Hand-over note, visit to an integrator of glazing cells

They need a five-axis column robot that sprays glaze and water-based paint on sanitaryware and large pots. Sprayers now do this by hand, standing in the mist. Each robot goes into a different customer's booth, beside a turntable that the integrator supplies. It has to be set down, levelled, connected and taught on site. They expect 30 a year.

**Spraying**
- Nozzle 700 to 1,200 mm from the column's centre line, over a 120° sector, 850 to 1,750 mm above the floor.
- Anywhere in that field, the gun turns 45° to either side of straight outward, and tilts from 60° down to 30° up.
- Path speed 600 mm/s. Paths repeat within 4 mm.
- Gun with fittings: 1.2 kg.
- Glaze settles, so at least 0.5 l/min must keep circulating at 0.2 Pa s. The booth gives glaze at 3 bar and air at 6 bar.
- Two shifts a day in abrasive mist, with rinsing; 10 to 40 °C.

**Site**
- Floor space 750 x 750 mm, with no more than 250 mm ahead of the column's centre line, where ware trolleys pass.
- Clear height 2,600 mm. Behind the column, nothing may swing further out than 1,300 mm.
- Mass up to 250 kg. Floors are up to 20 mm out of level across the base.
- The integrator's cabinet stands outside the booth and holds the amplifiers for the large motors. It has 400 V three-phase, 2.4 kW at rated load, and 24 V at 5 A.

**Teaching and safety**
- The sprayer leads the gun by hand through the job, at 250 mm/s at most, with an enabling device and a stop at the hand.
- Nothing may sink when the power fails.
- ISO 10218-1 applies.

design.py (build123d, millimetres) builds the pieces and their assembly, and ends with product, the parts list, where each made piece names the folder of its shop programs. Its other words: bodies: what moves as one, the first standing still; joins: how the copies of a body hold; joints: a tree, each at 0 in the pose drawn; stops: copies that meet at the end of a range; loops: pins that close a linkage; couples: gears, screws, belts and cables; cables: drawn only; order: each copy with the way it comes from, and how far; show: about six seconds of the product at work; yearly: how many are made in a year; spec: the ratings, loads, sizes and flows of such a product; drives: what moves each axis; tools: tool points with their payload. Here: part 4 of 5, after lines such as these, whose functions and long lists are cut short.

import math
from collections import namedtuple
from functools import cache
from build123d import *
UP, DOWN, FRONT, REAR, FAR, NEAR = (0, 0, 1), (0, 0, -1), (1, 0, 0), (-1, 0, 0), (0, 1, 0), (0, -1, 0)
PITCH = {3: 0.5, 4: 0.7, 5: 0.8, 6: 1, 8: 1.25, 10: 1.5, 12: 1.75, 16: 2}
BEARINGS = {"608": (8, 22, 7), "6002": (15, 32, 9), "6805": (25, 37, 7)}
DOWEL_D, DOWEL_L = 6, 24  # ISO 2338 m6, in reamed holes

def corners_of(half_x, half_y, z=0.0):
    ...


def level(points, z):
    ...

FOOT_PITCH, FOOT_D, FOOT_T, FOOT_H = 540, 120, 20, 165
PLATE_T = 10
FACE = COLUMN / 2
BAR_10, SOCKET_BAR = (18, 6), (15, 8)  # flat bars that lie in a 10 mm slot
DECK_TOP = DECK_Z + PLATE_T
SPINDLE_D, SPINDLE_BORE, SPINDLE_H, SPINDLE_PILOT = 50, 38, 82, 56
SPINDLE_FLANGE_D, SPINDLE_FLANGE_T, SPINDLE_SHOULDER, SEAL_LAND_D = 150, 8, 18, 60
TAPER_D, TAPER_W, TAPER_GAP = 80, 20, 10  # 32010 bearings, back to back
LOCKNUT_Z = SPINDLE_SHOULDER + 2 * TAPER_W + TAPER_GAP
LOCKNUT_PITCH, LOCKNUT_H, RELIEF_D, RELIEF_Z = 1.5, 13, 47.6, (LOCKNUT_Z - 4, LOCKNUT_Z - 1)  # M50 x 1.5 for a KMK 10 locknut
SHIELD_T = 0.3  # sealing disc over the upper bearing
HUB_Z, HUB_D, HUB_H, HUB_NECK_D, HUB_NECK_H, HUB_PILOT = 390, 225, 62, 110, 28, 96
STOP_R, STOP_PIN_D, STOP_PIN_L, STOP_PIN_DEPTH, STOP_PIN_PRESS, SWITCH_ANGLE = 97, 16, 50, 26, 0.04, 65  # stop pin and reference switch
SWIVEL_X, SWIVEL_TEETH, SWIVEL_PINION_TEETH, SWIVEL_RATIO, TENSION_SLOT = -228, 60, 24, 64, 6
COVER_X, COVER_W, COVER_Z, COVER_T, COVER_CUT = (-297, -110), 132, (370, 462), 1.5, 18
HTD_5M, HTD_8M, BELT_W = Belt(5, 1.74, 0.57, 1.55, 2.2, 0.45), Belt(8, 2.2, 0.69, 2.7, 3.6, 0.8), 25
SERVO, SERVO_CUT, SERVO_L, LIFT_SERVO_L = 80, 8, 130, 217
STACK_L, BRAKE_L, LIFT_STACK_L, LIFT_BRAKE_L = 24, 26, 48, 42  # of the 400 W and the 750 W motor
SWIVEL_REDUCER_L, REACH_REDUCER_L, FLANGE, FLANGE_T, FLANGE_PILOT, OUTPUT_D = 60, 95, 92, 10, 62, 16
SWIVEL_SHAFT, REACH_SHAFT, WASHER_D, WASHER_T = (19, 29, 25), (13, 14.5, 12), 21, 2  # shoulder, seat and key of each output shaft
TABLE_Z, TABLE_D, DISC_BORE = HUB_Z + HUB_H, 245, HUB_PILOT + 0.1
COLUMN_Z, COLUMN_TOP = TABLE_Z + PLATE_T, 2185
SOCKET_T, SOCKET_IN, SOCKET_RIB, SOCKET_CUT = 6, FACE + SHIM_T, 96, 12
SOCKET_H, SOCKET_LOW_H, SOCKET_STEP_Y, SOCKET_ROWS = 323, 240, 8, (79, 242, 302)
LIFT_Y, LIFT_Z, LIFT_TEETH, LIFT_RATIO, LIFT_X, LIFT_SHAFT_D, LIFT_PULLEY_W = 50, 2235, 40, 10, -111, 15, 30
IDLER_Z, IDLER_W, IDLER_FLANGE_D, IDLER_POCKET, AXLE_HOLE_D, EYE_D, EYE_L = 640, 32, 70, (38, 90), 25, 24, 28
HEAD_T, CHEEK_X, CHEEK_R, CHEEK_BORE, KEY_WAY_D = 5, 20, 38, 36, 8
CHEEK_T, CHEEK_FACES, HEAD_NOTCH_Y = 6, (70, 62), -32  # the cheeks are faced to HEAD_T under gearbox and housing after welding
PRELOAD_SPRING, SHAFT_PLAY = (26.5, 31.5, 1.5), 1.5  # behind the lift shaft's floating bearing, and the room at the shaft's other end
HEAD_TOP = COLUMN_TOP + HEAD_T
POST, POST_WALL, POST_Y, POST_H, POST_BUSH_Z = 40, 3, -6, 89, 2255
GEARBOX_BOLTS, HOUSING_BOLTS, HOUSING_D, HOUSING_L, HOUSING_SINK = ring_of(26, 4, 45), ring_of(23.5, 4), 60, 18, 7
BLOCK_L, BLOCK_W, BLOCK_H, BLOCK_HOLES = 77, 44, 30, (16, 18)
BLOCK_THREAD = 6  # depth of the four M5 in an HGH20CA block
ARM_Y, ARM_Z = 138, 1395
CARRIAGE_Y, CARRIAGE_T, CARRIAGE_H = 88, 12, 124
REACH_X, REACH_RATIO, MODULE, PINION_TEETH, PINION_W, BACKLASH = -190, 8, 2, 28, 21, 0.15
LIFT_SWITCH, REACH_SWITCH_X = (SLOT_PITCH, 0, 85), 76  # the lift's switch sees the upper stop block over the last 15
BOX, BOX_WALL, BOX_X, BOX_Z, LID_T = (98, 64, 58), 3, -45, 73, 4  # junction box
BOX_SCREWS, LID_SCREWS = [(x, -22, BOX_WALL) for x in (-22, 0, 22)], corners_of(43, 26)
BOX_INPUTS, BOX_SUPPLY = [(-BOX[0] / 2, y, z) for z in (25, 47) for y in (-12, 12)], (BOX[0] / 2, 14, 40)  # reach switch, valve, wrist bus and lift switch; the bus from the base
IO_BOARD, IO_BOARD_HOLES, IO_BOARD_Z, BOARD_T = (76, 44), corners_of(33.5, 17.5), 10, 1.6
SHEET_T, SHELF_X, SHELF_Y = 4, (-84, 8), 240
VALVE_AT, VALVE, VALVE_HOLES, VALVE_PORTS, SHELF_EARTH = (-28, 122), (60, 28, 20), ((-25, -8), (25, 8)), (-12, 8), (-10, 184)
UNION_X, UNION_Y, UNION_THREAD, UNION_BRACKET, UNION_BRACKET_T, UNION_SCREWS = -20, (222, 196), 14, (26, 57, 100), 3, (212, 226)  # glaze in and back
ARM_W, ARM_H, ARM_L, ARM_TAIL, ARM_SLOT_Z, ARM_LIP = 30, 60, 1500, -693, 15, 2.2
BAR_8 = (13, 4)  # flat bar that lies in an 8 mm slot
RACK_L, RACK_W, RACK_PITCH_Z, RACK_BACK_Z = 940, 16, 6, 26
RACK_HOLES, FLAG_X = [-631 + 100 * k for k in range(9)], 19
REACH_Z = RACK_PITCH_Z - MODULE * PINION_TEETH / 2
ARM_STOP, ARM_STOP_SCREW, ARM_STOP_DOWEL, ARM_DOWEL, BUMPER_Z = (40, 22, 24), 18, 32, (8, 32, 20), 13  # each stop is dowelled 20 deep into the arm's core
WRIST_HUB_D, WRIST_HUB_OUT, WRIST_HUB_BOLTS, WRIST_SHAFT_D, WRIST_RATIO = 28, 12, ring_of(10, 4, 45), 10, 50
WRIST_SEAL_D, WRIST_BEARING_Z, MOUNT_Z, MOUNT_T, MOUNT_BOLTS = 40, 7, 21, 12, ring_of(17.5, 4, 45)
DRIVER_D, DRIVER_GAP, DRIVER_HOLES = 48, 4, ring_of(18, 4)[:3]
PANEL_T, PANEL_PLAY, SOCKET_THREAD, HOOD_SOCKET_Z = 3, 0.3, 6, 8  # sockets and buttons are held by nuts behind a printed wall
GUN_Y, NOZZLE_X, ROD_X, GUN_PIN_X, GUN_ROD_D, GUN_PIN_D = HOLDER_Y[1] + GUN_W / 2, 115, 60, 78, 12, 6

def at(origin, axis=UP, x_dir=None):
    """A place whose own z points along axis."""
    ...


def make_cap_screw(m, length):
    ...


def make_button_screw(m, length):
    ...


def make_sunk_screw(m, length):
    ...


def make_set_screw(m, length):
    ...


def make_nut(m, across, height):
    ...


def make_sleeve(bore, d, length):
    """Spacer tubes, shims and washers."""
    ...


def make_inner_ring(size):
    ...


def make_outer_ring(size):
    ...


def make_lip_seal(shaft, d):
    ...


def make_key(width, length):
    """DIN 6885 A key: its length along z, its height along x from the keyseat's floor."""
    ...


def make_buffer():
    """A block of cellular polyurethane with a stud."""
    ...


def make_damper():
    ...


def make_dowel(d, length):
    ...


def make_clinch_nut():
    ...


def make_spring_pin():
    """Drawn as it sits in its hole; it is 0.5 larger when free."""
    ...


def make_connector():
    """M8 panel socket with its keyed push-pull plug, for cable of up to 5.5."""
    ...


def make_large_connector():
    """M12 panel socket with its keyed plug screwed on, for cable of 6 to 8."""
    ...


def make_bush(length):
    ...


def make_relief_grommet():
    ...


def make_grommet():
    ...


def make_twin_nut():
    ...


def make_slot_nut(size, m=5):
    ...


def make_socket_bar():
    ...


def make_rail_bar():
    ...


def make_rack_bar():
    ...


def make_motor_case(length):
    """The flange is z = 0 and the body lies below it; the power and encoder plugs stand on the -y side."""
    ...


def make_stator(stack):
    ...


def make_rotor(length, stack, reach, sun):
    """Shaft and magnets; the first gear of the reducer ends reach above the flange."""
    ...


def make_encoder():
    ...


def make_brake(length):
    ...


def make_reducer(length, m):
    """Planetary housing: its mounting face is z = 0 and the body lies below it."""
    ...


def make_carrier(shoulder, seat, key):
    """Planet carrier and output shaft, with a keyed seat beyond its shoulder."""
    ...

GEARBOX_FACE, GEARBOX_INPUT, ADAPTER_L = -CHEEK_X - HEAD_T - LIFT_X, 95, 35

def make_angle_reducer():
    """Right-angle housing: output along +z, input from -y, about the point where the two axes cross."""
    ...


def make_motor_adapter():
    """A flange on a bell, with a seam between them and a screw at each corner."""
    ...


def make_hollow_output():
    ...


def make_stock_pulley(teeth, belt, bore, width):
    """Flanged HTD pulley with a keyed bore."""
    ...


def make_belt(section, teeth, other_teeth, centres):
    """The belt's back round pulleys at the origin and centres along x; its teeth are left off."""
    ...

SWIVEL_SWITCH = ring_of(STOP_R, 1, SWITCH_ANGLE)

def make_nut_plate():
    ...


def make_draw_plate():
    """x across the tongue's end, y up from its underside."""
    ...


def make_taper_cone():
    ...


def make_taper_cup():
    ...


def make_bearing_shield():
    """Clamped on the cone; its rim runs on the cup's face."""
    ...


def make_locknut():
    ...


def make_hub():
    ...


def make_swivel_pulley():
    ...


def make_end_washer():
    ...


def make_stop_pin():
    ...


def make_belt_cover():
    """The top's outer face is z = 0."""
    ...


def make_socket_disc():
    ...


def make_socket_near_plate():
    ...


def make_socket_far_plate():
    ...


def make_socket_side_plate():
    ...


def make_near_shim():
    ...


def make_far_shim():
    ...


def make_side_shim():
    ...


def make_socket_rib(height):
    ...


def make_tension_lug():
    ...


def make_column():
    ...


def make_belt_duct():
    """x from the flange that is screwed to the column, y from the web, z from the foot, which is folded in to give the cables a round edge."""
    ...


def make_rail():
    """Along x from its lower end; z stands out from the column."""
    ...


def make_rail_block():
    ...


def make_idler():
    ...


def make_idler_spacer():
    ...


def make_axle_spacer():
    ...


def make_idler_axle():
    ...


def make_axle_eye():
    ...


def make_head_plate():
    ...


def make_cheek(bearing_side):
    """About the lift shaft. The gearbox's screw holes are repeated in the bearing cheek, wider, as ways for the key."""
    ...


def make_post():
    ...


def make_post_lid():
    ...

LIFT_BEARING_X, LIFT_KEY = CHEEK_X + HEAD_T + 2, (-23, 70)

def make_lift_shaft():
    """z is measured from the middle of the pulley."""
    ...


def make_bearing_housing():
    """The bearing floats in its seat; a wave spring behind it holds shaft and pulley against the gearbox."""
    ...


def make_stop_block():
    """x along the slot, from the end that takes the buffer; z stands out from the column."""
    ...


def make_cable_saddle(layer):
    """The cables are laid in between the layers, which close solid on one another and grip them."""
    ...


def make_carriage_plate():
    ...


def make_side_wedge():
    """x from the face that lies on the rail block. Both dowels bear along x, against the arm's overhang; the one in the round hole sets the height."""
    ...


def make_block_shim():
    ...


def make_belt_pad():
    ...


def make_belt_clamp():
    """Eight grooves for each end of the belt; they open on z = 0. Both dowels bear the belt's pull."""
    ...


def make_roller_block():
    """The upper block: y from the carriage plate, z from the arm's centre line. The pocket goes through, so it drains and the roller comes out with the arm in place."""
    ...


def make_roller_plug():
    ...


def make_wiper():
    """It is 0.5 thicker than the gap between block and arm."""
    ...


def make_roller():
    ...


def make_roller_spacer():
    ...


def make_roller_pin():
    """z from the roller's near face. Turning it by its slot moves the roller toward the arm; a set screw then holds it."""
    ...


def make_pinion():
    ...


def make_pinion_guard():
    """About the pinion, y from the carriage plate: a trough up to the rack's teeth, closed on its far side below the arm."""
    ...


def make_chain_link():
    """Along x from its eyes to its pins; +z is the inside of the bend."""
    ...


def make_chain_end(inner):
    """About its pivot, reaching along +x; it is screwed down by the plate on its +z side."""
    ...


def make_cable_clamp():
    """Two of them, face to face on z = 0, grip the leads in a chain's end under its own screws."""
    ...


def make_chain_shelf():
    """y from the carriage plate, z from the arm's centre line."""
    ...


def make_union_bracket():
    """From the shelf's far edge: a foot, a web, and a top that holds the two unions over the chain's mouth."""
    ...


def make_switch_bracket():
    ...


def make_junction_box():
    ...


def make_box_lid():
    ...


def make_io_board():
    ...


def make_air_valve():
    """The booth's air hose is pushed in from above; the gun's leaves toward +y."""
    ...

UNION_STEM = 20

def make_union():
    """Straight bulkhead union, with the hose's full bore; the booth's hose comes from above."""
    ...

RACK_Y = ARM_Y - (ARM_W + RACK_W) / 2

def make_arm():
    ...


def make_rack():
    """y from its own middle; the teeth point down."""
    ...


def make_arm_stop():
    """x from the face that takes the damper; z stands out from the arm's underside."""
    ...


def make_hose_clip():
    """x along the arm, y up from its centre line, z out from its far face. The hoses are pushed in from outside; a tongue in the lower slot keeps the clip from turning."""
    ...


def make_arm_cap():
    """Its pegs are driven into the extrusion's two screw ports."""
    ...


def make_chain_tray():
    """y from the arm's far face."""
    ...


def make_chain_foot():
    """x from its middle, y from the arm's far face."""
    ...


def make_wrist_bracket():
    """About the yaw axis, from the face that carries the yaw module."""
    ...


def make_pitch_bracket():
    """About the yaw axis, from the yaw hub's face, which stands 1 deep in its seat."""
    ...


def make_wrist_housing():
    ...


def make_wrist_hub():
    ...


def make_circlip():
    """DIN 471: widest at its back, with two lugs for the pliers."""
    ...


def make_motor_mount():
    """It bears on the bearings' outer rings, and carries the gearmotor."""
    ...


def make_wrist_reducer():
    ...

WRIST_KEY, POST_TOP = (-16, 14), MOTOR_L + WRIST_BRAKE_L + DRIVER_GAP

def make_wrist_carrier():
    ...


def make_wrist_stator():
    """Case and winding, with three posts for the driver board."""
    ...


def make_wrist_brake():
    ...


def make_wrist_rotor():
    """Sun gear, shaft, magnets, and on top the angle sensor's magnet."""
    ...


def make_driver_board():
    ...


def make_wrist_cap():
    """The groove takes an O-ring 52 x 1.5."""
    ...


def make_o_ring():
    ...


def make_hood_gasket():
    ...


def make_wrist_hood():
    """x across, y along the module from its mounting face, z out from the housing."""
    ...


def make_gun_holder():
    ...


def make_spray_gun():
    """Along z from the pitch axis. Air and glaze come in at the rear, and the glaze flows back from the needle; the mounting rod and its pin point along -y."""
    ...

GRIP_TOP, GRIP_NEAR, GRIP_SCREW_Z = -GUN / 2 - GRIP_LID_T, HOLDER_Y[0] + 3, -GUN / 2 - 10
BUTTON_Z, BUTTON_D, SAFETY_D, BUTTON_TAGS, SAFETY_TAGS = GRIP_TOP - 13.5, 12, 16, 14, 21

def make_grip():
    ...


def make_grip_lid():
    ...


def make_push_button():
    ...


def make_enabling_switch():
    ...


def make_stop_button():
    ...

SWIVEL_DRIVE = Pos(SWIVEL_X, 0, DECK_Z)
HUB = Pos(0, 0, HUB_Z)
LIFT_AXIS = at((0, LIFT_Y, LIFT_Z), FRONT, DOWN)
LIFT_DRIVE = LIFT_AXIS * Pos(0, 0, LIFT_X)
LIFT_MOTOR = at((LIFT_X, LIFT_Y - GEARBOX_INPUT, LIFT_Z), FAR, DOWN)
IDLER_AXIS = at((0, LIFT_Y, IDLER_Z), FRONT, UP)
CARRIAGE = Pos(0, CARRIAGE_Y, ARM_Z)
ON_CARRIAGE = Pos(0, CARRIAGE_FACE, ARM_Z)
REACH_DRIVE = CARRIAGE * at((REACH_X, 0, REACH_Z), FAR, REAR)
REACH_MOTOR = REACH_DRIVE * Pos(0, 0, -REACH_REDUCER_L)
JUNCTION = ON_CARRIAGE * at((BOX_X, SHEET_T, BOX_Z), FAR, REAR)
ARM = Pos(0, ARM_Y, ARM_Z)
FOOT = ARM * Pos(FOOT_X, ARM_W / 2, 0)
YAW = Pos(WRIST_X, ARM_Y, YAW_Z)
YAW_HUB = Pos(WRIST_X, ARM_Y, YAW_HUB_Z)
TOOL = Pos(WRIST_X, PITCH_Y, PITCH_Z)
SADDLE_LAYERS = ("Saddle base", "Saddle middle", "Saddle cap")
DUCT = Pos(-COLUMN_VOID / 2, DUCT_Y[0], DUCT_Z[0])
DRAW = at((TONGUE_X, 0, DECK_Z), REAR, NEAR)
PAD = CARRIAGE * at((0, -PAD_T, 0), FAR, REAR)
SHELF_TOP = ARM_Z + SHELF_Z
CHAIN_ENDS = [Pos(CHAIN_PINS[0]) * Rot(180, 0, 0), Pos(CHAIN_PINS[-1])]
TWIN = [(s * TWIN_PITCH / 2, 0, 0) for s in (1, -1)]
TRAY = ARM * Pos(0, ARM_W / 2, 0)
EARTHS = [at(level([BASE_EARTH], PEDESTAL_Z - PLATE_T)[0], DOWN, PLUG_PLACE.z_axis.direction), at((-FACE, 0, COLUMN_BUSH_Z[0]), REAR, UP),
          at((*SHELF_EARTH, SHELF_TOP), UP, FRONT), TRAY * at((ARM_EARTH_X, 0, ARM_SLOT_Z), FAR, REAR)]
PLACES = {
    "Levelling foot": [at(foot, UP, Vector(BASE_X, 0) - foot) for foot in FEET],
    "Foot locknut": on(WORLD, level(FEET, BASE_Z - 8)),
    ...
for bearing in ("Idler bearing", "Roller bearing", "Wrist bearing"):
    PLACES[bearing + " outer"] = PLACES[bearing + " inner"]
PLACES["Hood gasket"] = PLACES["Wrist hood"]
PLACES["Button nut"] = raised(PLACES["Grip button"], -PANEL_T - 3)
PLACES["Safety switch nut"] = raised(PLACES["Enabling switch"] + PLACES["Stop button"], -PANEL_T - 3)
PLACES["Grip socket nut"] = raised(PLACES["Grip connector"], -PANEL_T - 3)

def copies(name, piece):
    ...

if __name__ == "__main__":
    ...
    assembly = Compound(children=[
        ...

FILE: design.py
        SWIVEL_DRIVE * make_carrier(*SWIVEL_SHAFT),  # Swivel carrier-1
        SWIVEL_DRIVE * Pos(OUTPUT_D / 2 - 3, 0, SWIVEL_SHAFT[0] + SWIVEL_SHAFT[1] / 2) * make_key(5, SWIVEL_SHAFT[2]),  # Swivel key-1
        SWIVEL_DRIVE * Pos(0, 0, SWIVEL_SHAFT[0]) * make_stock_pulley(SWIVEL_PINION_TEETH, HTD_8M, OUTPUT_D, 30),  # Swivel pinion-1
        *copies("End washer", make_end_washer()),  # End washer
        *copies("End screw", make_button_screw(5, 12)),  # End screw
        SWIVEL_DRIVE * Pos(0, 0, PLATE_T) * make_nut_plate(),  # Nut plate-1
        *copies("Swivel drive screw", make_cap_screw(6, 30)),  # Swivel drive screw
        DRAW * make_draw_plate(),  # Draw plate-1
        *copies("Draw plate screw", make_button_screw(5, 12)),  # Draw plate screw
        *copies("Draw screw", make_button_screw(5, 25)),  # Draw screw
        at((0, 0, HUB_Z + HUB_NECK_H / 2), UP, REAR) * make_belt(HTD_8M, SWIVEL_TEETH, SWIVEL_PINION_TEETH, -SWIVEL_X),  # Swivel belt-1
        HUB * make_hub(),  # Hub-1
        *copies("Swivel bearing cone", make_taper_cone()),  # Swivel bearing cone
        *copies("Swivel bearing cup", make_taper_cup()),  # Swivel bearing cup
        HUB * make_lip_seal(SEAL_LAND_D, TAPER_D),  # Swivel seal-1
        Pos(0, 0, DECK_TOP + LOCKNUT_Z) * make_bearing_shield(),  # Bearing shield-1
        Pos(0, 0, DECK_TOP + LOCKNUT_Z + SHIELD_T) * make_locknut(),  # Swivel locknut-1
        HUB * make_swivel_pulley(),  # Swivel pulley-1
        *copies("Pulley screw", make_cap_screw(6, 30)),  # Pulley screw
        HUB * Pos(STOP_R, 0, HUB_NECK_H + STOP_PIN_DEPTH - STOP_PIN_L) * make_stop_pin(),  # Stop pin-1
        Pos(0, 0, COVER_Z[1]) * make_belt_cover(),  # Belt cover-1
        *copies("Cover screw", make_button_screw(4, 8)),  # Cover screw
        Pos(0, 0, TABLE_Z) * make_socket_disc(),  # Socket disc-1
        at((0, -SOCKET_IN, COLUMN_Z), NEAR, FRONT) * make_socket_near_plate(),  # Socket near plate-1
        at((0, SOCKET_IN, COLUMN_Z), FAR, REAR) * make_socket_far_plate(),  # Socket far plate-1
        *copies("Socket side plate", make_socket_side_plate()),  # Socket side plate
        *copies("Tall rib", make_socket_rib(SOCKET_H)),  # Tall rib
        *copies("Short rib", make_socket_rib(SOCKET_LOW_H)),  # Short rib
        *copies("Tension lug", make_tension_lug()),  # Tension lug
        *copies("Disc screw", make_sunk_screw(8, 25)),  # Disc screw
        *copies("Column screw", make_sunk_screw(8, 30)),  # Column screw
        Pos(0, 0, COLUMN_Z) * make_column(),  # Column-1
        at((0, -FACE, COLUMN_Z), NEAR, FRONT) * make_near_shim(),  # Near shim-1
        *copies("Side shim", make_side_shim()),  # Side shim
        *copies("Far shim", make_far_shim()),  # Far shim
        DUCT * make_belt_duct(),  # Belt duct-1
        *copies("Duct nut", make_clinch_nut()),  # Duct nut
        *copies("Duct screw", make_button_screw(4, 45)),  # Duct screw
        *copies("Socket bar", make_socket_bar()),  # Socket bar
        *copies("Column nut", make_twin_nut()),  # Column nut
        *copies("Socket screw", make_button_screw(8, 20)),  # Socket screw
        *copies("Rail", make_rail()),  # Rail
        *copies("Rail bar", make_rail_bar()),  # Rail bar
        *copies("Rail screw", make_cap_screw(5, 20)),  # Rail screw
        *copies("Rail block", make_rail_block()),  # Rail block
        IDLER_AXIS * Pos(0, 0, -IDLER_W / 2) * make_idler(),  # Idler-1
        *copies("Idler bearing inner", make_inner_ring("6002")),  # Idler bearing inner
        *copies("Idler bearing outer", make_outer_ring("6002")),  # Idler bearing outer
        IDLER_AXIS * Pos(0, 0, BEARINGS["6002"][2] - IDLER_W / 2) * make_idler_spacer(),  # Idler spacer-1
        *copies("Axle spacer", make_axle_spacer()),  # Axle spacer
        IDLER_AXIS * make_idler_axle(),  # Idler axle-1
        *copies("Axle eye", make_axle_eye()),  # Axle eye
        *copies("Tension screw", make_cap_screw(6, 65)),  # Tension screw
        *copies("Stop block", make_stop_block()),  # Stop block
        *copies("Stop screw", make_sunk_screw(8, 30)),  # Stop screw
        *copies("Lift buffer", make_buffer()),  # Lift buffer

        *copies("Saddle base", make_cable_saddle(0)),  # Saddle base
        *copies("Saddle middle", make_cable_saddle(1)),  # Saddle middle
        *copies("Saddle cap", make_cable_saddle(2)),  # Saddle cap
        *copies("Saddle nut", make_slot_nut(BAR_10)),  # Saddle nut
        *copies("Saddle screw", make_cap_screw(5, 50)),  # Saddle screw
        Pos(0, 0, COLUMN_TOP) * make_head_plate(),  # Head plate-1
        at((-CHEEK_X - CHEEK_T, LIFT_Y, LIFT_Z), FRONT, FAR) * make_cheek(False),  # Gearbox cheek-1
        at((CHEEK_X, LIFT_Y, LIFT_Z), FRONT, FAR) * make_cheek(True),  # Bearing cheek-1
        Pos(0, POST_Y, HEAD_TOP) * make_post(),  # Post-1
        Pos(0, POST_Y, HEAD_TOP + POST_H) * make_post_lid(),  # Post lid-1
        *copies("Post bush", make_bush(POST_WALL)),  # Post bush
        Pos(0, POST_Y, COLUMN_TOP) * make_relief_grommet(),  # Relief grommet-1
        *copies("Head screw", make_button_screw(8, 25)),  # Head screw
        LIFT_MOTOR * make_motor_case(LIFT_SERVO_L),  # Lift motor-1
        LIFT_MOTOR * make_stator(LIFT_STACK_L),  # Lift stator-1
        LIFT_MOTOR * make_rotor(LIFT_SERVO_L, LIFT_STACK_L, GEARBOX_INPUT - 14, 20),  # Lift rotor-1
        LIFT_MOTOR * Pos(0, 0, 14 - LIFT_SERVO_L) * make_encoder(),  # Lift encoder-1
        LIFT_MOTOR * Pos(0, 0, 44 - LIFT_SERVO_L) * make_brake(LIFT_BRAKE_L),  # Lift brake-1
        LIFT_MOTOR * make_motor_adapter(),  # Lift adapter-1
        LIFT_DRIVE * make_angle_reducer(),  # Lift reducer-1
        LIFT_DRIVE * make_hollow_output(),  # Lift output-1
        *copies("Gearbox screw", make_button_screw(5, 12)),  # Gearbox screw
        LIFT_AXIS * make_lift_shaft(),  # Lift shaft-1
        LIFT_AXIS * Pos(LIFT_SHAFT_D / 2 - 3, 0, LIFT_KEY[0]) * make_key(5, LIFT_KEY[1]),  # Lift key-1
        LIFT_AXIS * Pos(0, 0, -LIFT_PULLEY_W / 2) * make_stock_pulley(LIFT_TEETH, HTD_5M, LIFT_SHAFT_D, LIFT_PULLEY_W),  # Lift pulley-1
        LIFT_AXIS * Pos(0, 0, LIFT_BEARING_X) * make_inner_ring("6002"),  # Shaft bearing inner-1
        LIFT_AXIS * Pos(0, 0, LIFT_BEARING_X) * make_outer_ring("6002"),  # Shaft bearing outer-1
        LIFT_AXIS * Pos(0, 0, LIFT_BEARING_X + BEARINGS["6002"][2]) * make_sleeve(*PRELOAD_SPRING),  # Preload spring-1
        LIFT_AXIS * Pos(0, 0, CHEEK_X + HEAD_T) * make_bearing_housing(),  # Bearing housing-1
        *copies("Housing screw", make_cap_screw(5, 16)),  # Housing screw
        IDLER_AXIS * make_belt(HTD_5M, LIFT_TEETH, LIFT_TEETH, LIFT_Z - IDLER_Z),  # Lift belt-1
        CARRIAGE * make_carriage_plate(),  # Carriage plate-1
        *copies("Side wedge", make_side_wedge()),  # Side wedge
        *copies("Block shim", make_block_shim()),  # Block shim
        *copies("Carriage dowel", make_dowel(DOWEL_D, DOWEL_L)),  # Carriage dowel
        *copies("Block screw", make_cap_screw(5, 12)),  # Block screw
        *copies("Wedge screw", make_cap_screw(6, 16)),  # Wedge screw
        PAD * make_belt_pad(),  # Belt pad-1
        *copies("Pad screw", make_sunk_screw(5, 16)),  # Pad screw
        PAD * Pos(0, 0, -HTD_5M.back) * make_belt_clamp(),  # Belt clamp-1
        *copies("Clamp screw", make_cap_screw(5, 20)),  # Clamp screw
        *copies("Roller block", make_roller_block()),  # Roller block
        *copies("Roller plug", make_roller_plug()),  # Roller plug
        *copies("Wiper", make_wiper()),  # Wiper
        *copies("Guide screw", make_cap_screw(6, 20)),  # Guide screw
        *copies("Roller pin", make_roller_pin()),  # Roller pin
        *copies("Pin set screw", make_set_screw(4, 16)),  # Pin set screw
        *copies("Roller", make_roller()),  # Roller
        *copies("Roller bearing inner", make_inner_ring("608")),  # Roller bearing inner
        *copies("Roller bearing outer", make_outer_ring("608")),  # Roller bearing outer
        *copies("Roller spacer", make_roller_spacer()),  # Roller spacer
        *copies("Roller shim", make_sleeve(8.1, 12, 1)),  # Roller shim
        REACH_MOTOR * make_motor_case(SERVO_L),  # Reach motor-1
        REACH_MOTOR * make_stator(STACK_L),  # Reach stator-1
        REACH_MOTOR * make_rotor(SERVO_L, STACK_L, REACH_REDUCER_L - 28.5, 10),  # Reach rotor-1
        REACH_MOTOR * Pos(0, 0, 14 - SERVO_L) * make_encoder(),  # Reach encoder-1
        REACH_MOTOR * Pos(0, 0, 44 - SERVO_L) * make_brake(BRAKE_L),  # Reach brake-1
        REACH_DRIVE * make_reducer(REACH_REDUCER_L, 5),  # Reach reducer-1
        REACH_DRIVE * make_carrier(*REACH_SHAFT),  # Reach carrier-1
        REACH_DRIVE * Pos(OUTPUT_D / 2 - 3, 0, REACH_SHAFT[0] + REACH_SHAFT[1] / 2) * make_key(5, REACH_SHAFT[2]),  # Reach key-1
        REACH_DRIVE * Pos(0, 0, REACH_SHAFT[0]) * make_pinion(),  # Reach pinion-1
        *copies("Reach drive screw", make_cap_screw(5, 20)),  # Reach drive screw
        ON_CARRIAGE * Pos(REACH_X, 0, REACH_Z) * make_pinion_guard(),  # Pinion guard-1
        *copies("Guard screw", make_button_screw(4, 12)),  # Guard screw
        ON_CARRIAGE * Pos(REACH_SWITCH_X, 0, 0) * make_switch_bracket(),  # Switch bracket-1
        *copies("Switch bracket screw", make_button_screw(4, 10)),  # Switch bracket screw
        ON_CARRIAGE * make_chain_shelf(),  # Chain shelf-1
        JUNCTION * make_junction_box(),  # Junction box-1
        *copies("Box screw", make_button_screw(5, 16)),  # Box screw
        JUNCTION * Pos(0, 0, IO_BOARD_Z) * make_io_board(),  # Distribution board-1
        *copies("Board screw", make_button_screw(3, 6)),  # Board screw
        JUNCTION * Pos(0, 0, BOX[2]) * make_box_lid(),  # Box lid-1
        *copies("Lid screw", make_button_screw(4, 12)),  # Lid screw
        *copies("Box connector", make_connector()),  # Box connector
        *copies("Bus connector", make_large_connector()),  # Bus connector
        Pos(*VALVE_AT, SHELF_TOP) * make_air_valve(),  # Air valve-1
        *copies("Valve screw", make_cap_screw(4, 25)),  # Valve screw
        Pos(UNION_X, SHELF_Y, SHELF_TOP) * make_union_bracket(),  # Union bracket-1
        *copies("Union bracket screw", make_button_screw(4, 8)),  # Union bracket screw
        *copies("Glaze union", make_union()),  # Glaze union
        *copies("Union nut", make_nut(UNION_THREAD, 21, 7)),  # Union nut
        CHAIN_ENDS[0] * make_chain_end(True),  # Chain fixed end-1
        *copies("Chain link", make_chain_link()),  # Chain link
        CHAIN_ENDS[1] * make_chain_end(False),  # Chain moving end-1
        *copies("Cable clamp", make_cable_clamp()),  # Cable clamp
        *copies("Chain screw", make_button_screw(4, 25)),  # Chain screw
        ARM * make_arm(),  # Arm-1
        *copies("Arm grommet", make_grommet()),  # Arm grommet
        Pos(0, RACK_Y, ARM_Z) * make_rack(),  # Rack-1
        ARM * at((0, ARM_LIP - ARM_W / 2, ARM_SLOT_Z), NEAR, FRONT) * make_rack_bar(),  # Rack bar-1
        *copies("Rack screw", make_cap_screw(5, 16)),  # Rack screw
        Pos(FLAG_X, RACK_Y, ARM_Z + RACK_BACK_Z) * make_set_screw(6, 8),  # Switch flag-1
        *copies("Arm stop", make_arm_stop()),  # Arm stop
        *copies("Arm bumper", make_damper()),  # Arm bumper
        *copies("Arm dowel", make_dowel(*ARM_DOWEL[:2])),  # Arm dowel
        *copies("Bumper screw", make_cap_screw(5, 30)),  # Bumper screw
        *copies("Hose clip", make_hose_clip()),  # Hose clip
        *copies("Clip nut", make_slot_nut(BAR_8)),  # Clip nut
        *copies("Clip screw", make_button_screw(5, 16)),  # Clip screw
        ARM * Pos(ARM_TAIL, 0, 0) * make_arm_cap(),  # Arm cap-1
        TRAY * make_chain_tray(),  # Chain tray-1
        *copies("Tray nut", make_slot_nut(BAR_8)),  # Tray nut
        *copies("Tray screw", make_button_screw(5, 8)),  # Tray screw
        *copies("Arm nut", make_slot_nut(BAR_8)),  # Arm nut
        FOOT * make_chain_foot(),  # Chain foot-1
        *copies("Foot screw", make_button_screw(5, 10)),  # Foot screw
        YAW * make_wrist_bracket(),  # Wrist bracket-1
        *copies("Arm screw", make_button_screw(8, 25)),  # Arm screw
        *copies("Wrist housing", make_wrist_housing()),  # Wrist housing
        *copies("Module screw", make_sunk_screw(4, 16)),  # Module screw
        *copies("Wrist seal", make_lip_seal(WRIST_HUB_D, WRIST_SEAL_D)),  # Wrist seal
        *copies("Wrist bearing inner", make_inner_ring("6805")),  # Wrist bearing inner
        *copies("Wrist bearing outer", make_outer_ring("6805")),  # Wrist bearing outer
        *copies("Wrist hub", make_wrist_hub()),  # Wrist hub
        *copies("Circlip", make_circlip()),  # Circlip
        *copies("Motor mount", make_motor_mount()),  # Motor mount
        *copies("Mount screw", make_sunk_screw(4, 12)),  # Mount screw
        *copies("Gearmotor screw", make_cap_screw(4, 12)),  # Gearmotor screw
        *copies("Wrist reducer", make_wrist_reducer()),  # Wrist reducer
        *copies("Wrist carrier", make_wrist_carrier()),  # Wrist carrier
        *copies("Wrist key", make_key(3, WRIST_KEY[1])),  # Wrist key
        *copies("Wrist stator", make_wrist_stator()),  # Wrist stator
        *copies("Wrist rotor", make_wrist_rotor()),  # Wrist rotor
        *copies("Wrist brake", make_wrist_brake()),  # Wrist brake
        *copies("Driver board", make_driver_board()),  # Driver board
        *copies("Driver screw", make_button_screw(3, 6)),  # Driver screw
        *copies("Cap O-ring", make_o_ring()),  # Cap O-ring
        *copies("Wrist cap", make_wrist_cap()),  # Wrist cap
        *copies("Cap screw", make_cap_screw(3, 10)),  # Cap screw
        *copies("Hood gasket", make_hood_gasket()),  # Hood gasket
        *copies("Wrist hood", make_wrist_hood()),  # Wrist hood
        *copies("Hood screw", make_button_screw(3, 20)),  # Hood screw
        *copies("Wrist connector", make_connector()),  # Wrist connector
        *copies("Bus terminator", make_connector()),  # Bus terminator
        *copies("Socket nut", make_nut(8, 10, 2.5)),  # Socket nut
        *copies("Wrist stop pin", make_spring_pin()),  # Wrist stop pin
        YAW_HUB * make_pitch_bracket(),  # Pitch bracket-1
        *copies("Yaw hub screw", make_sunk_screw(4, 16)),  # Yaw hub screw
        TOOL * make_gun_holder(),  # Gun holder-1
        *copies("Holder screw", make_cap_screw(4, 20)),  # Holder screw
        TOOL * at((0, GUN_Y, 0), FRONT, DOWN) * make_spray_gun(),  # Spray gun-1
        *copies("Gun set screw", make_set_screw(6, 16)),  # Gun set screw
        TOOL * make_grip(),  # Grip-1
        TOOL * Pos(0, 0, GRIP_TOP) * make_grip_lid(),  # Grip lid-1
        *copies("Grip screw", make_button_screw(5, 20)),  # Grip screw
        *copies("Button nut", make_nut(BUTTON_D, 14, 3)),  # Button nut
        *copies("Grip socket nut", make_nut(12, 14, 3)),  # Grip socket nut
        *copies("Safety switch nut", make_nut(SAFETY_D, 18, 3)),  # Safety switch nut
        *copies("Grip button", make_push_button()),  # Grip button
        *copies("Enabling switch", make_enabling_switch()),  # Enabling switch
        *copies("Stop button", make_stop_button()),  # Stop button
        *copies("Grip connector", make_large_connector()),  # Grip connector
    ])


# ---------------------------------------------------------------- the product

STEEL, ALUMINIUM, EXTRUSION, C45, STAINLESS = "mild steel S235", "aluminium 6061-T6", "aluminium 6063-T6", "steel C45", "stainless steel 303"
DARK, OLIVE, GREY, PALE, MOTOR_GREY = "#383c3b paint", "#3c3c31 paint", "#565c5e paint", "#9ba295 paint", "#6a6f68 paint"
HEAD_GREY, CHAIN_GREY = "#7b8380 paint", "#9ba18f plastic"
BRIGHT, ZINC, BLACKENED = "aluminium", "zinc steel", "blackened steel"


def made(name, material, finish):
    return {"folder": name.lower().replace(" ", "_"), "material": material, "finish": finish}


def bought(name, material=None, finish=None, grams=None, threads=None):
    words = {"bought": name, "material": material, "finish": finish, "grams": grams, "threads": threads}
    return {word: value for word, value in words.items() if value}


def threads(points, out, d, depth, male=False, pitch=None):
    """Threads that start at points on the face that looks toward out."""
    return [{"male": male, "d": d, "pitch": pitch or PITCH[d], "from": list(p), "to": [a - depth * b for a, b in zip(p, out)]} for p in points]


def screw(standard):
    return bought(standard, finish=BLACKENED)


SWIVEL_UNIT = "AC servo gearmotor 400 V 400 W 3000 rpm with thermal protector, 24 V spring brake 0.65 Nm, absolute encoder, planetary reducer 64:1"
LIFT_UNIT = "AC servo gearmotor 400 V 750 W 3000 rpm with thermal protector, 24 V spring brake, absolute encoder, right-angle planetary gearbox 10:1"
REACH_UNIT = "AC servo gearmotor 400 V 400 W 3000 rpm with thermal protector, 24 V spring brake 0.65 Nm, absolute encoder, planetary reducer 8:1"
WRIST_UNIT = "brushless servo motor 24 V 50 W 0.13 Nm with 24 V spring brake 0.1 Nm and planetary reducer 50:1"
GUIDE_UNIT = "linear guide size 20: profile rail 1450 with sealed block HGH20CA"
CHAIN_UNIT = "cable chain 23 x 70, pitch 35, radius 70, with end brackets"
TAPER_UNIT = "taper roller bearing 32010 X, 50 x 80 x 20"
BOX_UNIT = "die-cast enclosure 98 x 64 x 62, IP65"
ORIGIN = [(0, 0, 0)]
TWIN_NUT = bought("double T-slot nut, slot 10, 2 x M8 at 37", STEEL, ZINC, None, threads(TWIN, UP, 8, BAR_10[1]))
M8_THREAD, M12_THREAD = (threads(ORIGIN, UP, d, SOCKET_THREAD, True, 1) for d in (8, 12))
M12_NUT = bought("panel nut M12 x 1, 14 across", "brass C360", "nickel", 1, threads(ORIGIN, DOWN, 12, 3, pitch=1))
SAFETY_THREAD = threads(ORIGIN, UP, SAFETY_D, 9, True, 1)
DAMPER = bought("profile damper 21 x 18 with M5 stud, 10 J, stroke 9", "TPE", "black rubber", 7, threads(ORIGIN, UP, 5, 10, True))


def servo(axis, unit, case, stator, rotor, brake):
    """The parts of a motor, with their grams."""
    return {
        f"{axis} motor": bought(unit, ALUMINIUM, MOTOR_GREY, case),
        f"{axis} stator": bought(unit, "copper", "copper", stator),
        f"{axis} rotor": bought(unit, C45, "steel", rotor),
        f"{axis} brake": bought(unit, STEEL, "steel", brake),
        f"{axis} encoder": bought(unit, "PC", "black plastic", 70),
    }


def slot_nut(slot, size, m):
    return bought(f"T-slot nut, slot {slot}, M{m}", STEEL, ZINC, None, threads(ORIGIN, UP, m, size[1]))


def carrier(unit, shaft):
    return bought(unit, C45, "steel", 520, threads([(0, 0, shaft[0] + shaft[1])], UP, 5, 14))


# All screws are set with threadlocker of medium strength, which also seals those that pass into the wrist housings and the junction box;
PIECES = {
    "Base plate": made("Base plate", STEEL, DARK),
    "Levelling foot": bought("bolt-down levelling foot M16 x 145, pad 120 with a hole for an M12 anchor", STEEL, "#6b6d60 paint", 1100, threads([(0, 0, FOOT_H)], UP, 16, FOOT_H - FOOT_T - 5, True)),
    "Foot locknut": bought("ISO4035 M16"),
    "Base cover": made("Base cover", "steel DC01", DARK),
    "Base cover screw": bought("ISO7380 M5x10"),
    "Earth washer": bought("toothed contact washer 4.3 x 15", "spring steel", ZINC),
    "Earth lug": bought("ring terminal M4 for 2.5 mm2", "copper", ZINC),
    "Earth screw": bought("ISO7380 M4x12"),
    "Short earth screw": bought("ISO7380 M4x10"),
    "Column earth nut": slot_nut(10, BAR_10, 4),
    "Arm earth nut": slot_nut(8, BAR_8, 4),
    "Spacer ring": made("Spacer ring", ALUMINIUM, GREY),
    "Base connector": bought("heavy-duty bulkhead connector size 16B, modular, 500 V 16 A, with earth contact", "aluminium A380", GREY, 290),
    "Connector screw": screw("ISO4762 M4x12"),
    "Pedestal plate": made("Pedestal plate", STEEL, DARK),
    "Ring screw": screw("ISO10642 M10x70"),
    "Pedestal": made("Pedestal", EXTRUSION, BRIGHT),
    "Pedestal screw": screw("ISO10642 M8x30"),
    "Corner bracket": made("Corner bracket", ALUMINIUM, BRIGHT),
    "Bracket nut": TWIN_NUT,
    "Bracket side screw": screw("ISO7380 M8x20"),
    "Bracket foot screw": screw("ISO7380 M8x16"),
    "Cable bush": bought("push-in cable bush 22 / 18 x 38", "rubber EPDM", "black rubber"),
    "Bearing plate": {**made("Bearing plate", STEEL, OLIVE), "threads": threads(SWIVEL_SWITCH, DOWN, 8, PLATE_T, pitch=1)},
    "Spindle": made("Spindle", C45, BLACKENED),
    "Spindle screw": screw("ISO10642 M8x35"),
    "Swivel stop": made("Swivel stop", STEEL, BLACKENED),
    "Swivel stop screw": screw("ISO4762 M6x20"),
    "Swivel buffer": DAMPER,
    "Reference switch": bought("inductive proximity switch M8 x 1, 24 V PNP, 2 mm", STAINLESS, "nickel", 14, threads([(0, 0, 28)], UP, 8, 28, True, 1)),
    "Switch nut": bought("ISO4035 M8x1"),
    **servo("Swivel", SWIVEL_UNIT, 950, 550, 400, 450),
    "Swivel reducer": bought(SWIVEL_UNIT, ALUMINIUM, MOTOR_GREY, 1100),
    "Swivel carrier": carrier(SWIVEL_UNIT, SWIVEL_SHAFT),
    "Swivel key": bought("parallel key DIN 6885 A 5 x 5 x 25", C45, "steel"),
    "Swivel pinion": bought("timing pulley HTD 24-8M-25, keyed bore 16", C45, "steel"),
    "End washer": made("End washer", STAINLESS, "stainless steel"),
    "End screw": screw("ISO7380 M5x12"),
    "Nut plate": made("Nut plate", STEEL, ZINC),
    "Swivel drive screw": screw("ISO4762 M6x30"),
    "Draw plate": made("Draw plate", STEEL, ZINC),
    "Draw plate screw": screw("ISO7380 M5x12"),
    "Draw screw": screw("ISO7380 M5x25"),
    # 100 N m pull it with 1,310 N; the ten teeth in the pinion bear 1,830 N.
    "Swivel belt": bought("toothed belt HTD 800-8M-25, polyurethane with steel cord, endless", "TPU", "black rubber", 130),
    "Hub": made("Hub", ALUMINIUM, BRIGHT),
    "Swivel bearing cone": bought(TAPER_UNIT, "bearing steel 100Cr6", "steel", 250),
    "Swivel bearing cup": bought(TAPER_UNIT, "bearing steel 100Cr6", "steel", 130),
    "Swivel seal": bought("radial shaft seal 60 x 80 x 7", "rubber FKM", "black rubber", 25),
    "Bearing shield": bought("Nilos ring 32010 X AV", "galvanised steel DX51D", ZINC),
    "Swivel locknut": bought("bearing locknut KMK 10 with locking screw, M50 x 1.5", C45, "steel", 170, threads(ORIGIN, DOWN, SPINDLE_D, LOCKNUT_H, pitch=LOCKNUT_PITCH)),
    "Swivel pulley": made("Swivel pulley", ALUMINIUM, "black anodised aluminium"),
    "Pulley screw": screw("ISO4762 M6x30"),
    "Stop pin": made("Stop pin", "alloy steel 42CrMo4", BLACKENED),
    "Belt cover": made("Belt cover", "steel DC01", PALE),
    "Cover screw": bought("ISO7380 M4x8", finish=ZINC),
    "Socket disc": made("Socket disc", STEEL, OLIVE),
    "Socket near plate": made("Socket near plate", STEEL, OLIVE),
    "Socket far plate": made("Socket far plate", STEEL, OLIVE),
    "Socket side plate": made("Socket side plate", STEEL, OLIVE),
    "Tall rib": made("Tall rib", STEEL, OLIVE),
    "Short rib": made("Short rib", STEEL, OLIVE),
    "Tension lug": made("Tension lug", STEEL, OLIVE),
    "Disc screw": screw("ISO10642 M8x25"),
    "Column screw": screw("ISO10642 M8x30"),
    "Column": made("Column", EXTRUSION, BRIGHT),
    **{name: made(name, "aluminium 5052-H32", BRIGHT) for name in ("Near shim", "Side shim", "Far shim", "Belt duct")},
    "Duct nut": bought("CLINCH M4"),
    "Duct screw": screw("ISO7380 M4x45"),
    "Socket bar": made("Socket bar", STEEL, ZINC),
    "Column nut": TWIN_NUT,
    "Socket screw": screw("ISO7380 M8x20"),
    "Rail": bought(GUIDE_UNIT, "bearing steel 100Cr6", "steel", 3200),
    "Rail bar": made("Rail bar", STEEL, ZINC),
    "Rail screw": screw("ISO4762 M5x20"),
    "Rail block": bought(GUIDE_UNIT, "bearing steel 100Cr6", "steel", 300, threads(corners_of(BLOCK_HOLES[1], BLOCK_HOLES[0], BLOCK_H), UP, 5, BLOCK_THREAD)),
    "Idler": bought("flanged idler pulley HTD 40-5M-25, bored for two 6002 bearings", ALUMINIUM, BRIGHT),
    "Idler bearing inner": bought("BEARING 6002"),
    "Idler bearing outer": bought("BEARING 6002"),
    "Idler spacer": made("Idler spacer", STAINLESS, "stainless steel"),
    "Axle spacer": made("Axle spacer", STAINLESS, "stainless steel"),
    "Idler axle": made("Idler axle", C45, BLACKENED),
    "Axle eye": made("Axle eye", C45, BLACKENED),
    "Tension screw": screw("ISO4762 M6x65"),
    "Stop block": made("Stop block", STEEL, ZINC),
    "Stop screw": screw("ISO10642 M8x30"),
    "Lift buffer": bought("cellular polyurethane buffer 36 x 18 x 28 with M5 stud, 35 J", "foam", "black rubber", 16, threads(ORIGIN, UP, 5, 10, True)),
    **{name: made(name, "PA12", "black plastic") for name in SADDLE_LAYERS},
    "Saddle nut": slot_nut(10, BAR_10, 5),
    "Saddle screw": screw("ISO4762 M5x50"),
    "Head plate": made("Head plate", STEEL, HEAD_GREY),
    "Gearbox cheek": made("Gearbox cheek", STEEL, HEAD_GREY),
    "Bearing cheek": made("Bearing cheek", STEEL, HEAD_GREY),
    "Post": made("Post", STEEL, HEAD_GREY),
    "Post lid": made("Post lid", STEEL, HEAD_GREY),
    "Post bush": bought("push-in cable bush 22 / 18 x 3", "rubber EPDM", "black rubber"),
    "Relief grommet": bought("strain-relief grommet 30 for cables of 6 and 8", "rubber EPDM", "black rubber"),
    "Head screw": screw("ISO7380 M8x25"),
    **servo("Lift", LIFT_UNIT, 1350, 950, 600, 650),
    "Lift adapter": bought(LIFT_UNIT, ALUMINIUM, MOTOR_GREY, 500),
    "Lift reducer": bought(LIFT_UNIT, ALUMINIUM, "#e2e9cf paint", 1400, threads(level(GEARBOX_BOLTS, GEARBOX_FACE), UP, 5, 10)),
    "Lift output": bought(LIFT_UNIT, C45, "steel", 340),
    "Gearbox screw": screw("ISO7380 M5x12"),
    "Lift shaft": made("Lift shaft", C45, "steel"),
    "Lift key": bought("parallel key DIN 6885 A 5 x 5 x 70", C45, "steel"),
    "Lift pulley": bought("timing pulley HTD 40-5M-25, keyed bore 15", ALUMINIUM, BRIGHT),
    "Shaft bearing inner": bought("BEARING 6002"),
    "Shaft bearing outer": bought("BEARING 6002"),
    "Preload spring": bought("wave spring for bearing 6002, 3 free, 60 N at 1.5", "spring steel", BLACKENED, 1),
    "Bearing housing": made("Bearing housing", ALUMINIUM, "black anodised aluminium"),
    "Housing screw": screw("ISO4762 M5x16"),
    # Its two ends meet in the clamp and travel with it; it is drawn closed, and stands with the column
    "Lift belt": bought("toothed belt HTD 5M-25, polyurethane with steel cord, open, 3390 long", "TPU", "black rubber", 410),
    "Carriage plate": {**made("Carriage plate", ALUMINIUM, BRIGHT), "threads": threads([LIFT_SWITCH], NEAR, 8, CARRIAGE_T, pitch=1)},
    "Side wedge": made("Side wedge", ALUMINIUM, BRIGHT),
    "Block shim": made("Block shim", "stainless steel 304", "stainless steel"),
    "Carriage dowel": bought("ISO2338 6x24"),
    "Block screw": screw("ISO4762 M5x12"),
    "Wedge screw": screw("ISO4762 M6x16"),
    "Belt pad": made("Belt pad", ALUMINIUM, BRIGHT),
    "Pad screw": screw("ISO10642 M5x16"),
    "Belt clamp": made("Belt clamp", ALUMINIUM, BRIGHT),
    "Clamp screw": screw("ISO4762 M5x20"),
    "Roller block": made("Roller block", ALUMINIUM, BRIGHT),
    "Roller plug": made("Roller plug", "rubber EPDM", "#a9adad rubber"),
    "Wiper": made("Wiper", "felt", "grey felt"),
    "Guide screw": screw("ISO4762 M6x20"),
    "Roller pin": made("Roller pin", STAINLESS, "stainless steel"),
    "Pin set screw": screw("ISO4026 M4x16"),
    "Roller": made("Roller", "acetal (POM)", "black plastic"),
    "Roller bearing inner": bought("BEARING 608"),
    "Roller bearing outer": bought("BEARING 608"),
    "Roller spacer": made("Roller spacer", STAINLESS, "stainless steel"),
    "Roller shim": bought("shim ring 8 x 12 x 1", STEEL, "steel"),
    **servo("Reach", REACH_UNIT, 950, 550, 400, 450),
    "Reach reducer": bought(REACH_UNIT, ALUMINIUM, MOTOR_GREY, 1400),
    "Reach carrier": carrier(REACH_UNIT, REACH_SHAFT),
    "Reach key": bought("parallel key DIN 6885 A 5 x 5 x 12", C45, "steel"),
    "Reach pinion": made("Reach pinion", C45, BLACKENED),
    "Reach drive screw": screw("ISO4762 M5x20"),
    "Pinion guard": made("Pinion guard", "PA12", "black plastic"),
    "Guard screw": screw("ISO7380 M4x12"),
    "Switch bracket": made("Switch bracket", "steel DC01", BLACKENED),
    "Switch bracket screw": screw("ISO7380 M4x10"),
    "Chain shelf": made("Chain shelf", STEEL, ZINC),
    "Junction box": bought(BOX_UNIT, "aluminium A380", PALE, 220, threads(level(LID_SCREWS, BOX[2]), UP, 4, 12) + threads(level(IO_BOARD_HOLES, IO_BOARD_Z), UP, 3, 7)
                           + threads(BOX_INPUTS, REAR, 8, BOX_WALL, pitch=1) + threads([BOX_SUPPLY], FRONT, 12, BOX_WALL, pitch=1)),
    "Box screw": screw("ISO7380 M5x16"),
    "Distribution board": made("Distribution board", "FR4", "green plastic"),
    "Board screw": bought("ISO7380 M3x6"),
    "Box lid": bought(BOX_UNIT, "aluminium A380", PALE, 50),
    "Lid screw": bought("ISO7380 M4x12"),
    "Box connector": bought("M8 panel socket with push-pull plug, 4 poles, 30 V 4 A, in four different keyings", "brass C360", "nickel", 9, M8_THREAD),
    "Bus connector": bought("M12 panel socket with plug, T-coded, 4 poles, 63 V 12 A, for 1.5 mm2", "brass C360", "nickel", 35, M12_THREAD),
    "Air valve": bought("3/2 pilot-operated solenoid air valve 24 V 2 W, 8 bar, 1,200 l/min, push-in 10", ALUMINIUM, "white plastic", 170),
    "Valve screw": bought("ISO4762 M4x25", "stainless steel 304", "stainless steel"),
    "Union bracket": made("Union bracket", STEEL, ZINC),
    "Union bracket screw": screw("ISO7380 M4x8"),
    "Glaze union": bought("straight bulkhead union M14 x 1 for hose of 8 or 10", "stainless steel 316", "stainless steel", 40, threads(ORIGIN, UP, UNION_THREAD, UNION_STEM, True, 1)),
    "Union nut": bought("ISO4035 M14x1"),
    "Chain fixed end": bought(CHAIN_UNIT, "PA6-GF30", CHAIN_GREY, 15),
    "Chain link": bought(CHAIN_UNIT, "PA6-GF30", CHAIN_GREY, 23),
    "Chain moving end": bought(CHAIN_UNIT, "PA6-GF30", CHAIN_GREY, 15),
    "Cable clamp": made("Cable clamp", "PA12", "black plastic"),
    "Chain screw": screw("ISO7380 M4x25"),
    "Arm": made("Arm", EXTRUSION, BRIGHT),
    "Arm grommet": bought("oval push-in grommet 46 x 10", "rubber EPDM", "black rubber"),
    "Rack": made("Rack", "acetal (POM)", "#d4e300 plastic"),
    "Rack bar": made("Rack bar", STEEL, ZINC),
    "Rack screw": screw("ISO4762 M5x16"),
    "Switch flag": screw("ISO4026 M6x8"),
    "Arm stop": made("Arm stop", ALUMINIUM, BRIGHT),
    "Arm bumper": DAMPER,
    "Arm dowel": bought("ISO2338 8x32"),
    "Bumper screw": screw("ISO4762 M5x30"),
    "Hose clip": made("Hose clip", "PA12", "black plastic"),
    "Clip nut": slot_nut(8, BAR_8, 5),
    "Clip screw": screw("ISO7380 M5x16"),
    "Arm nut": slot_nut(8, BAR_8, 5),
    "Arm cap": bought("end cap for extrusion 30 x 60", "PA6", "grey plastic"),
    "Chain tray": made("Chain tray", "aluminium 5052-H32", BRIGHT),
    "Tray nut": slot_nut(8, BAR_8, 5),
    "Tray screw": screw("ISO7380 M5x8"),
    "Chain foot": made("Chain foot", STEEL, ZINC),
    "Foot screw": screw("ISO7380 M5x10"),
    "Wrist bracket": made("Wrist bracket", ALUMINIUM, BRIGHT),
    "Arm screw": screw("ISO7380 M8x25"),
    "Wrist housing": made("Wrist housing", ALUMINIUM, BRIGHT),
    "Module screw": screw("ISO10642 M4x16"),
    "Wrist seal": bought("radial shaft seal 28 x 40 x 7", "rubber FKM", "black rubber", 8),
    "Wrist bearing inner": bought("BEARING 6805"),
    "Wrist bearing outer": bought("BEARING 6805"),
    "Wrist hub": made("Wrist hub", STAINLESS, "stainless steel"),
    "Circlip": {**bought("circlip DIN 471 25 x 1.2", "spring steel", BLACKENED), "flexible": True},
    "Motor mount": made("Motor mount", ALUMINIUM, BRIGHT),
    "Mount screw": bought("ISO10642 M4x12"),
    "Gearmotor screw": screw("ISO4762 M4x12"),
    "Wrist reducer": bought(WRIST_UNIT, STEEL, "steel", 160, threads(MOUNT_BOLTS, DOWN, 4, 8)),
    "Wrist carrier": bought(WRIST_UNIT, C45, "steel", 100),
    "Wrist key": bought("parallel key DIN 6885 A 3 x 3 x 14", C45, "steel"),
    "Wrist stator": bought(WRIST_UNIT, "copper", "copper", 105, threads(level(DRIVER_HOLES, POST_TOP), UP, 3, 7)),
    "Wrist rotor": bought(WRIST_UNIT, C45, "steel", 55),
    "Wrist brake": bought(WRIST_UNIT, STEEL, "steel", 45),
    "Driver board": made("Driver board", "FR4", "green plastic"),
    "Driver screw": bought("ISO7380 M3x6"),
    "Cap O-ring": bought("ORING 52x1.5", "rubber FKM"),
    "Wrist cap": made("Wrist cap", ALUMINIUM, BRIGHT),
    "Cap screw": screw("ISO4762 M3x10"),
    "Hood gasket": made("Hood gasket", "rubber EPDM", "grey rubber"),
    "Wrist hood": made("Wrist hood", "PA12", "#c4c8c8 paint"),
    "Hood screw": bought("ISO7380 M3x20"),
    "Wrist connector": bought("M8 panel socket with push-pull plug, 4 poles, 30 V 4 A", "brass C360", "nickel", 9, M8_THREAD),
    "Bus terminator": bought("M8 panel socket with CAN terminating plug, 120 ohms", "brass C360", "nickel", 9, M8_THREAD),
    "Socket nut": bought("panel nut M8 x 1, 10 across", "brass C360", "nickel", 1, threads(ORIGIN, DOWN, 8, 2.5, pitch=1)),
    "Wrist stop pin": bought("slotted spring pin ISO 8752, 6 x 14", "spring steel", BLACKENED),
    "Pitch bracket": made("Pitch bracket", ALUMINIUM, BRIGHT),
    "Yaw hub screw": screw("ISO10642 M4x16"),
    "Gun holder": made("Gun holder", ALUMINIUM, BRIGHT),
    "Holder screw": screw("ISO4762 M4x20"),
    "Spray gun": bought("automatic spray gun for glaze, 1.8 carbide nozzle, circulating, needle opened by the atomising air, 12 mm mounting rod", ALUMINIUM, BRIGHT, 620),
    "Gun set screw": screw("ISO4026 M6x16"),
    "Grip": made("Grip", "PA12", "black plastic"),
    "Grip lid": made("Grip lid", "aluminium 5052-H32", BRIGHT),
    "Grip screw": screw("ISO7380 M5x20"),
    "Button nut": M12_NUT,
    "Grip socket nut": M12_NUT,
    "Safety switch nut": bought("panel nut M16 x 1, 18 across", "brass C360", "nickel", 1, threads(ORIGIN, DOWN, SAFETY_D, 3, pitch=1)),
    "Grip button": bought("push button switch M12 x 1, IP67, 24 V 1 A", "PA6-GF30", "black plastic", 4, threads(ORIGIN, UP, BUTTON_D, 7, True, 1)),
    "Enabling switch": bought("three-position enabling switch M16 x 1, two channels, IP65, 24 V 1 A", "PA6-GF30", "black plastic", 9, SAFETY_THREAD),
    "Stop button": bought("emergency stop button M16 x 1, head 29, latching, two break contacts, IP65, 24 V 1 A", "PA6-GF30", "#c0281e plastic", 15, SAFETY_THREAD),
    "Grip connector": bought("M12 panel socket with plug, 12 poles, 30 V 1.5 A", "brass C360", "nickel", 30, M12_THREAD),
}


def every(*names):
    """All copies of these pieces; a name with its number stands for that copy."""
    return [copy for name in names for copy in ([name] if name not in PIECES else [f"{name}-{k + 1}" for k in range(len(PLACES.get(name, ORIGIN)))])]


def share(k, parts, *names):
    """Of pieces that are shared out evenly among equal sub-assemblies, the copies of the k-th."""
    return [copy for name in names for all_copies in [every(name)] for copy in all_copies[k * len(all_copies) // parts:(k + 1) * len(all_copies) // parts]]


def earth_stud(k):
    """Washer, lugs and screw of the k-th earth stud, from the bottom up."""
    return [f"Earth washer-{k + 1}", *every("Earth lug")[k::len(EARTHS)], every("Earth screw", "Short earth screw")[k]]


SERVO_PARTS = ("motor", "stator", "brake", "encoder", "reducer")
MODULE_FIXED = ("Wrist housing", "Module screw", "Wrist seal", "Wrist bearing outer", "Motor mount", "Mount screw", "Gearmotor screw", "Wrist reducer", "Wrist stator", "Wrist brake",
                "Driver board", "Driver screw", "Cap O-ring", "Wrist cap", "Cap screw", "Hood gasket", "Wrist hood", "Hood screw", "Socket nut")
MODULE_PLUGS = [every("Wrist connector")[:2], every("Wrist connector-3", "Bus terminator")]
MODULE_TURNING = ("Wrist hub", "Wrist bearing inner", "Circlip", "Wrist carrier", "Wrist key")
BODIES = {
    "base": every("Base plate"),

    "column": every("Hub", "Swivel bearing cup", "Swivel seal", "Swivel pulley", "Pulley screw", "Stop pin", "Socket disc", "Socket near plate", "Socket far plate", "Socket side plate",
                    "Tall rib", "Short rib", "Tension lug", "Disc screw", "Column screw", "Column", "Socket bar", "Column nut", "Socket screw", "Rail", "Rail bar", "Rail screw",
                    "Near shim", "Side shim", "Far shim", "Belt duct", "Duct nut", "Duct screw", "Relief grommet", "Preload spring",
                    "Idler axle", "Idler bearing inner", "Idler spacer", "Axle spacer", "Axle eye", "Tension screw", "Stop block", "Stop screw", "Lift buffer", "Cable bush-3", "Cable bush-4", "Post bush",
                    *earth_stud(1), "Column earth nut", *share(0, 2, *SADDLE_LAYERS), "Saddle nut", "Saddle screw-1", "Saddle screw-2", "Head plate", "Gearbox cheek", "Bearing cheek", "Post", "Post lid", "Head screw", "Gearbox screw",
                    *[f"Lift {part}" for part in SERVO_PARTS], "Lift adapter", "Bearing housing", "Housing screw", "Shaft bearing outer", "Lift belt"),
    "carriage": every("Carriage plate", "Rail block", "Side wedge", "Block screw", "Wedge screw", "Belt pad", "Belt clamp", "Clamp screw", "Roller block", "Guide screw", "Roller pin",
                      "Block shim", "Carriage dowel", "Pad screw", "Roller plug", "Wiper", "Bus connector", "Union bracket", "Union bracket screw",
                      "Pin set screw", "Roller bearing inner", "Roller spacer", "Roller shim", *[f"Reach {part}" for part in SERVO_PARTS], "Reach drive screw", *share(1, 2, *SADDLE_LAYERS), *earth_stud(2),
                      "Saddle screw-3", "Saddle screw-4", "Reference switch-2", "Reference switch-3", "Switch nut-2", "Switch nut-3", "Switch nut-4", "Switch bracket", "Switch bracket screw",
                      "Pinion guard", "Guard screw", "Chain shelf", "Junction box", "Box screw", "Distribution board", "Board screw", "Box lid", "Lid screw", "Box connector", "Air valve",
                      "Valve screw", "Glaze union", "Union nut", "Chain fixed end", *share(0, 2, "Cable clamp", "Chain screw")),
    "arm": every("Arm", "Arm grommet", "Rack", "Rack bar", "Rack screw", "Switch flag", "Arm bumper", "Bumper screw", "Arm nut", "Chain foot", "Foot screw", "Chain moving end",
                 *share(1, 2, "Cable clamp", "Chain screw"), "Arm stop", "Arm dowel", "Arm cap", "Chain tray", "Tray nut", "Tray screw", "Hose clip", "Clip nut", "Clip screw",
                 *earth_stud(3), "Arm earth nut", "Wrist bracket", "Arm screw") + share(0, 2, *MODULE_FIXED) + MODULE_PLUGS[0],
    "wrist": every("Pitch bracket", "Wrist stop pin-1", "Yaw hub screw") + share(0, 2, *MODULE_TURNING) + share(1, 2, *MODULE_FIXED) + MODULE_PLUGS[1],
    "gun": every("Gun holder", "Holder screw", "Spray gun", "Gun set screw", "Wrist stop pin-2", "Grip", "Grip lid", "Grip screw", "Grip button", "Button nut", "Grip connector",
                 "Grip socket nut", "Enabling switch", "Stop button", "Safety switch nut") + share(1, 2, *MODULE_TURNING),
    "swivel pinion": every("Swivel carrier", "Swivel key", "Swivel pinion", "End washer-1", "End screw-1"),
    "swivel rotor": every("Swivel rotor"),
    "lift pulley": every("Lift output", "Lift shaft", "Lift key", "Lift pulley", "Shaft bearing inner"),
    "lift rotor": every("Lift rotor"),
    "idler": every("Idler", "Idler bearing outer"),
    "reach pinion": every("Reach carrier", "Reach key", "Reach pinion", "End washer-2", "End screw-2"),
    "reach rotor": every("Reach rotor"),
    "yaw rotor": ["Wrist rotor-1"],
    "pitch rotor": ["Wrist rotor-2"],
    **{f"roller {k + 1}": share(k, 4, "Roller", "Roller bearing outer") for k in range(4)},
    **{f"chain {k + 1}": [copy] for k, copy in enumerate(every("Chain link"))},
}


def joint(name, kind, parent, child, point, axis, travel=None):
    return {"name": name, "type": kind, "on": parent, "moves": child, "at": list(point), "axis": list(axis), **({"range": list(travel)} if travel else {})}


def spins(name, parent, place):
    """A shaft that turns all round, about the z of its place."""
    return joint(name, "hinge", parent, name, place.position, place.z_axis.direction)
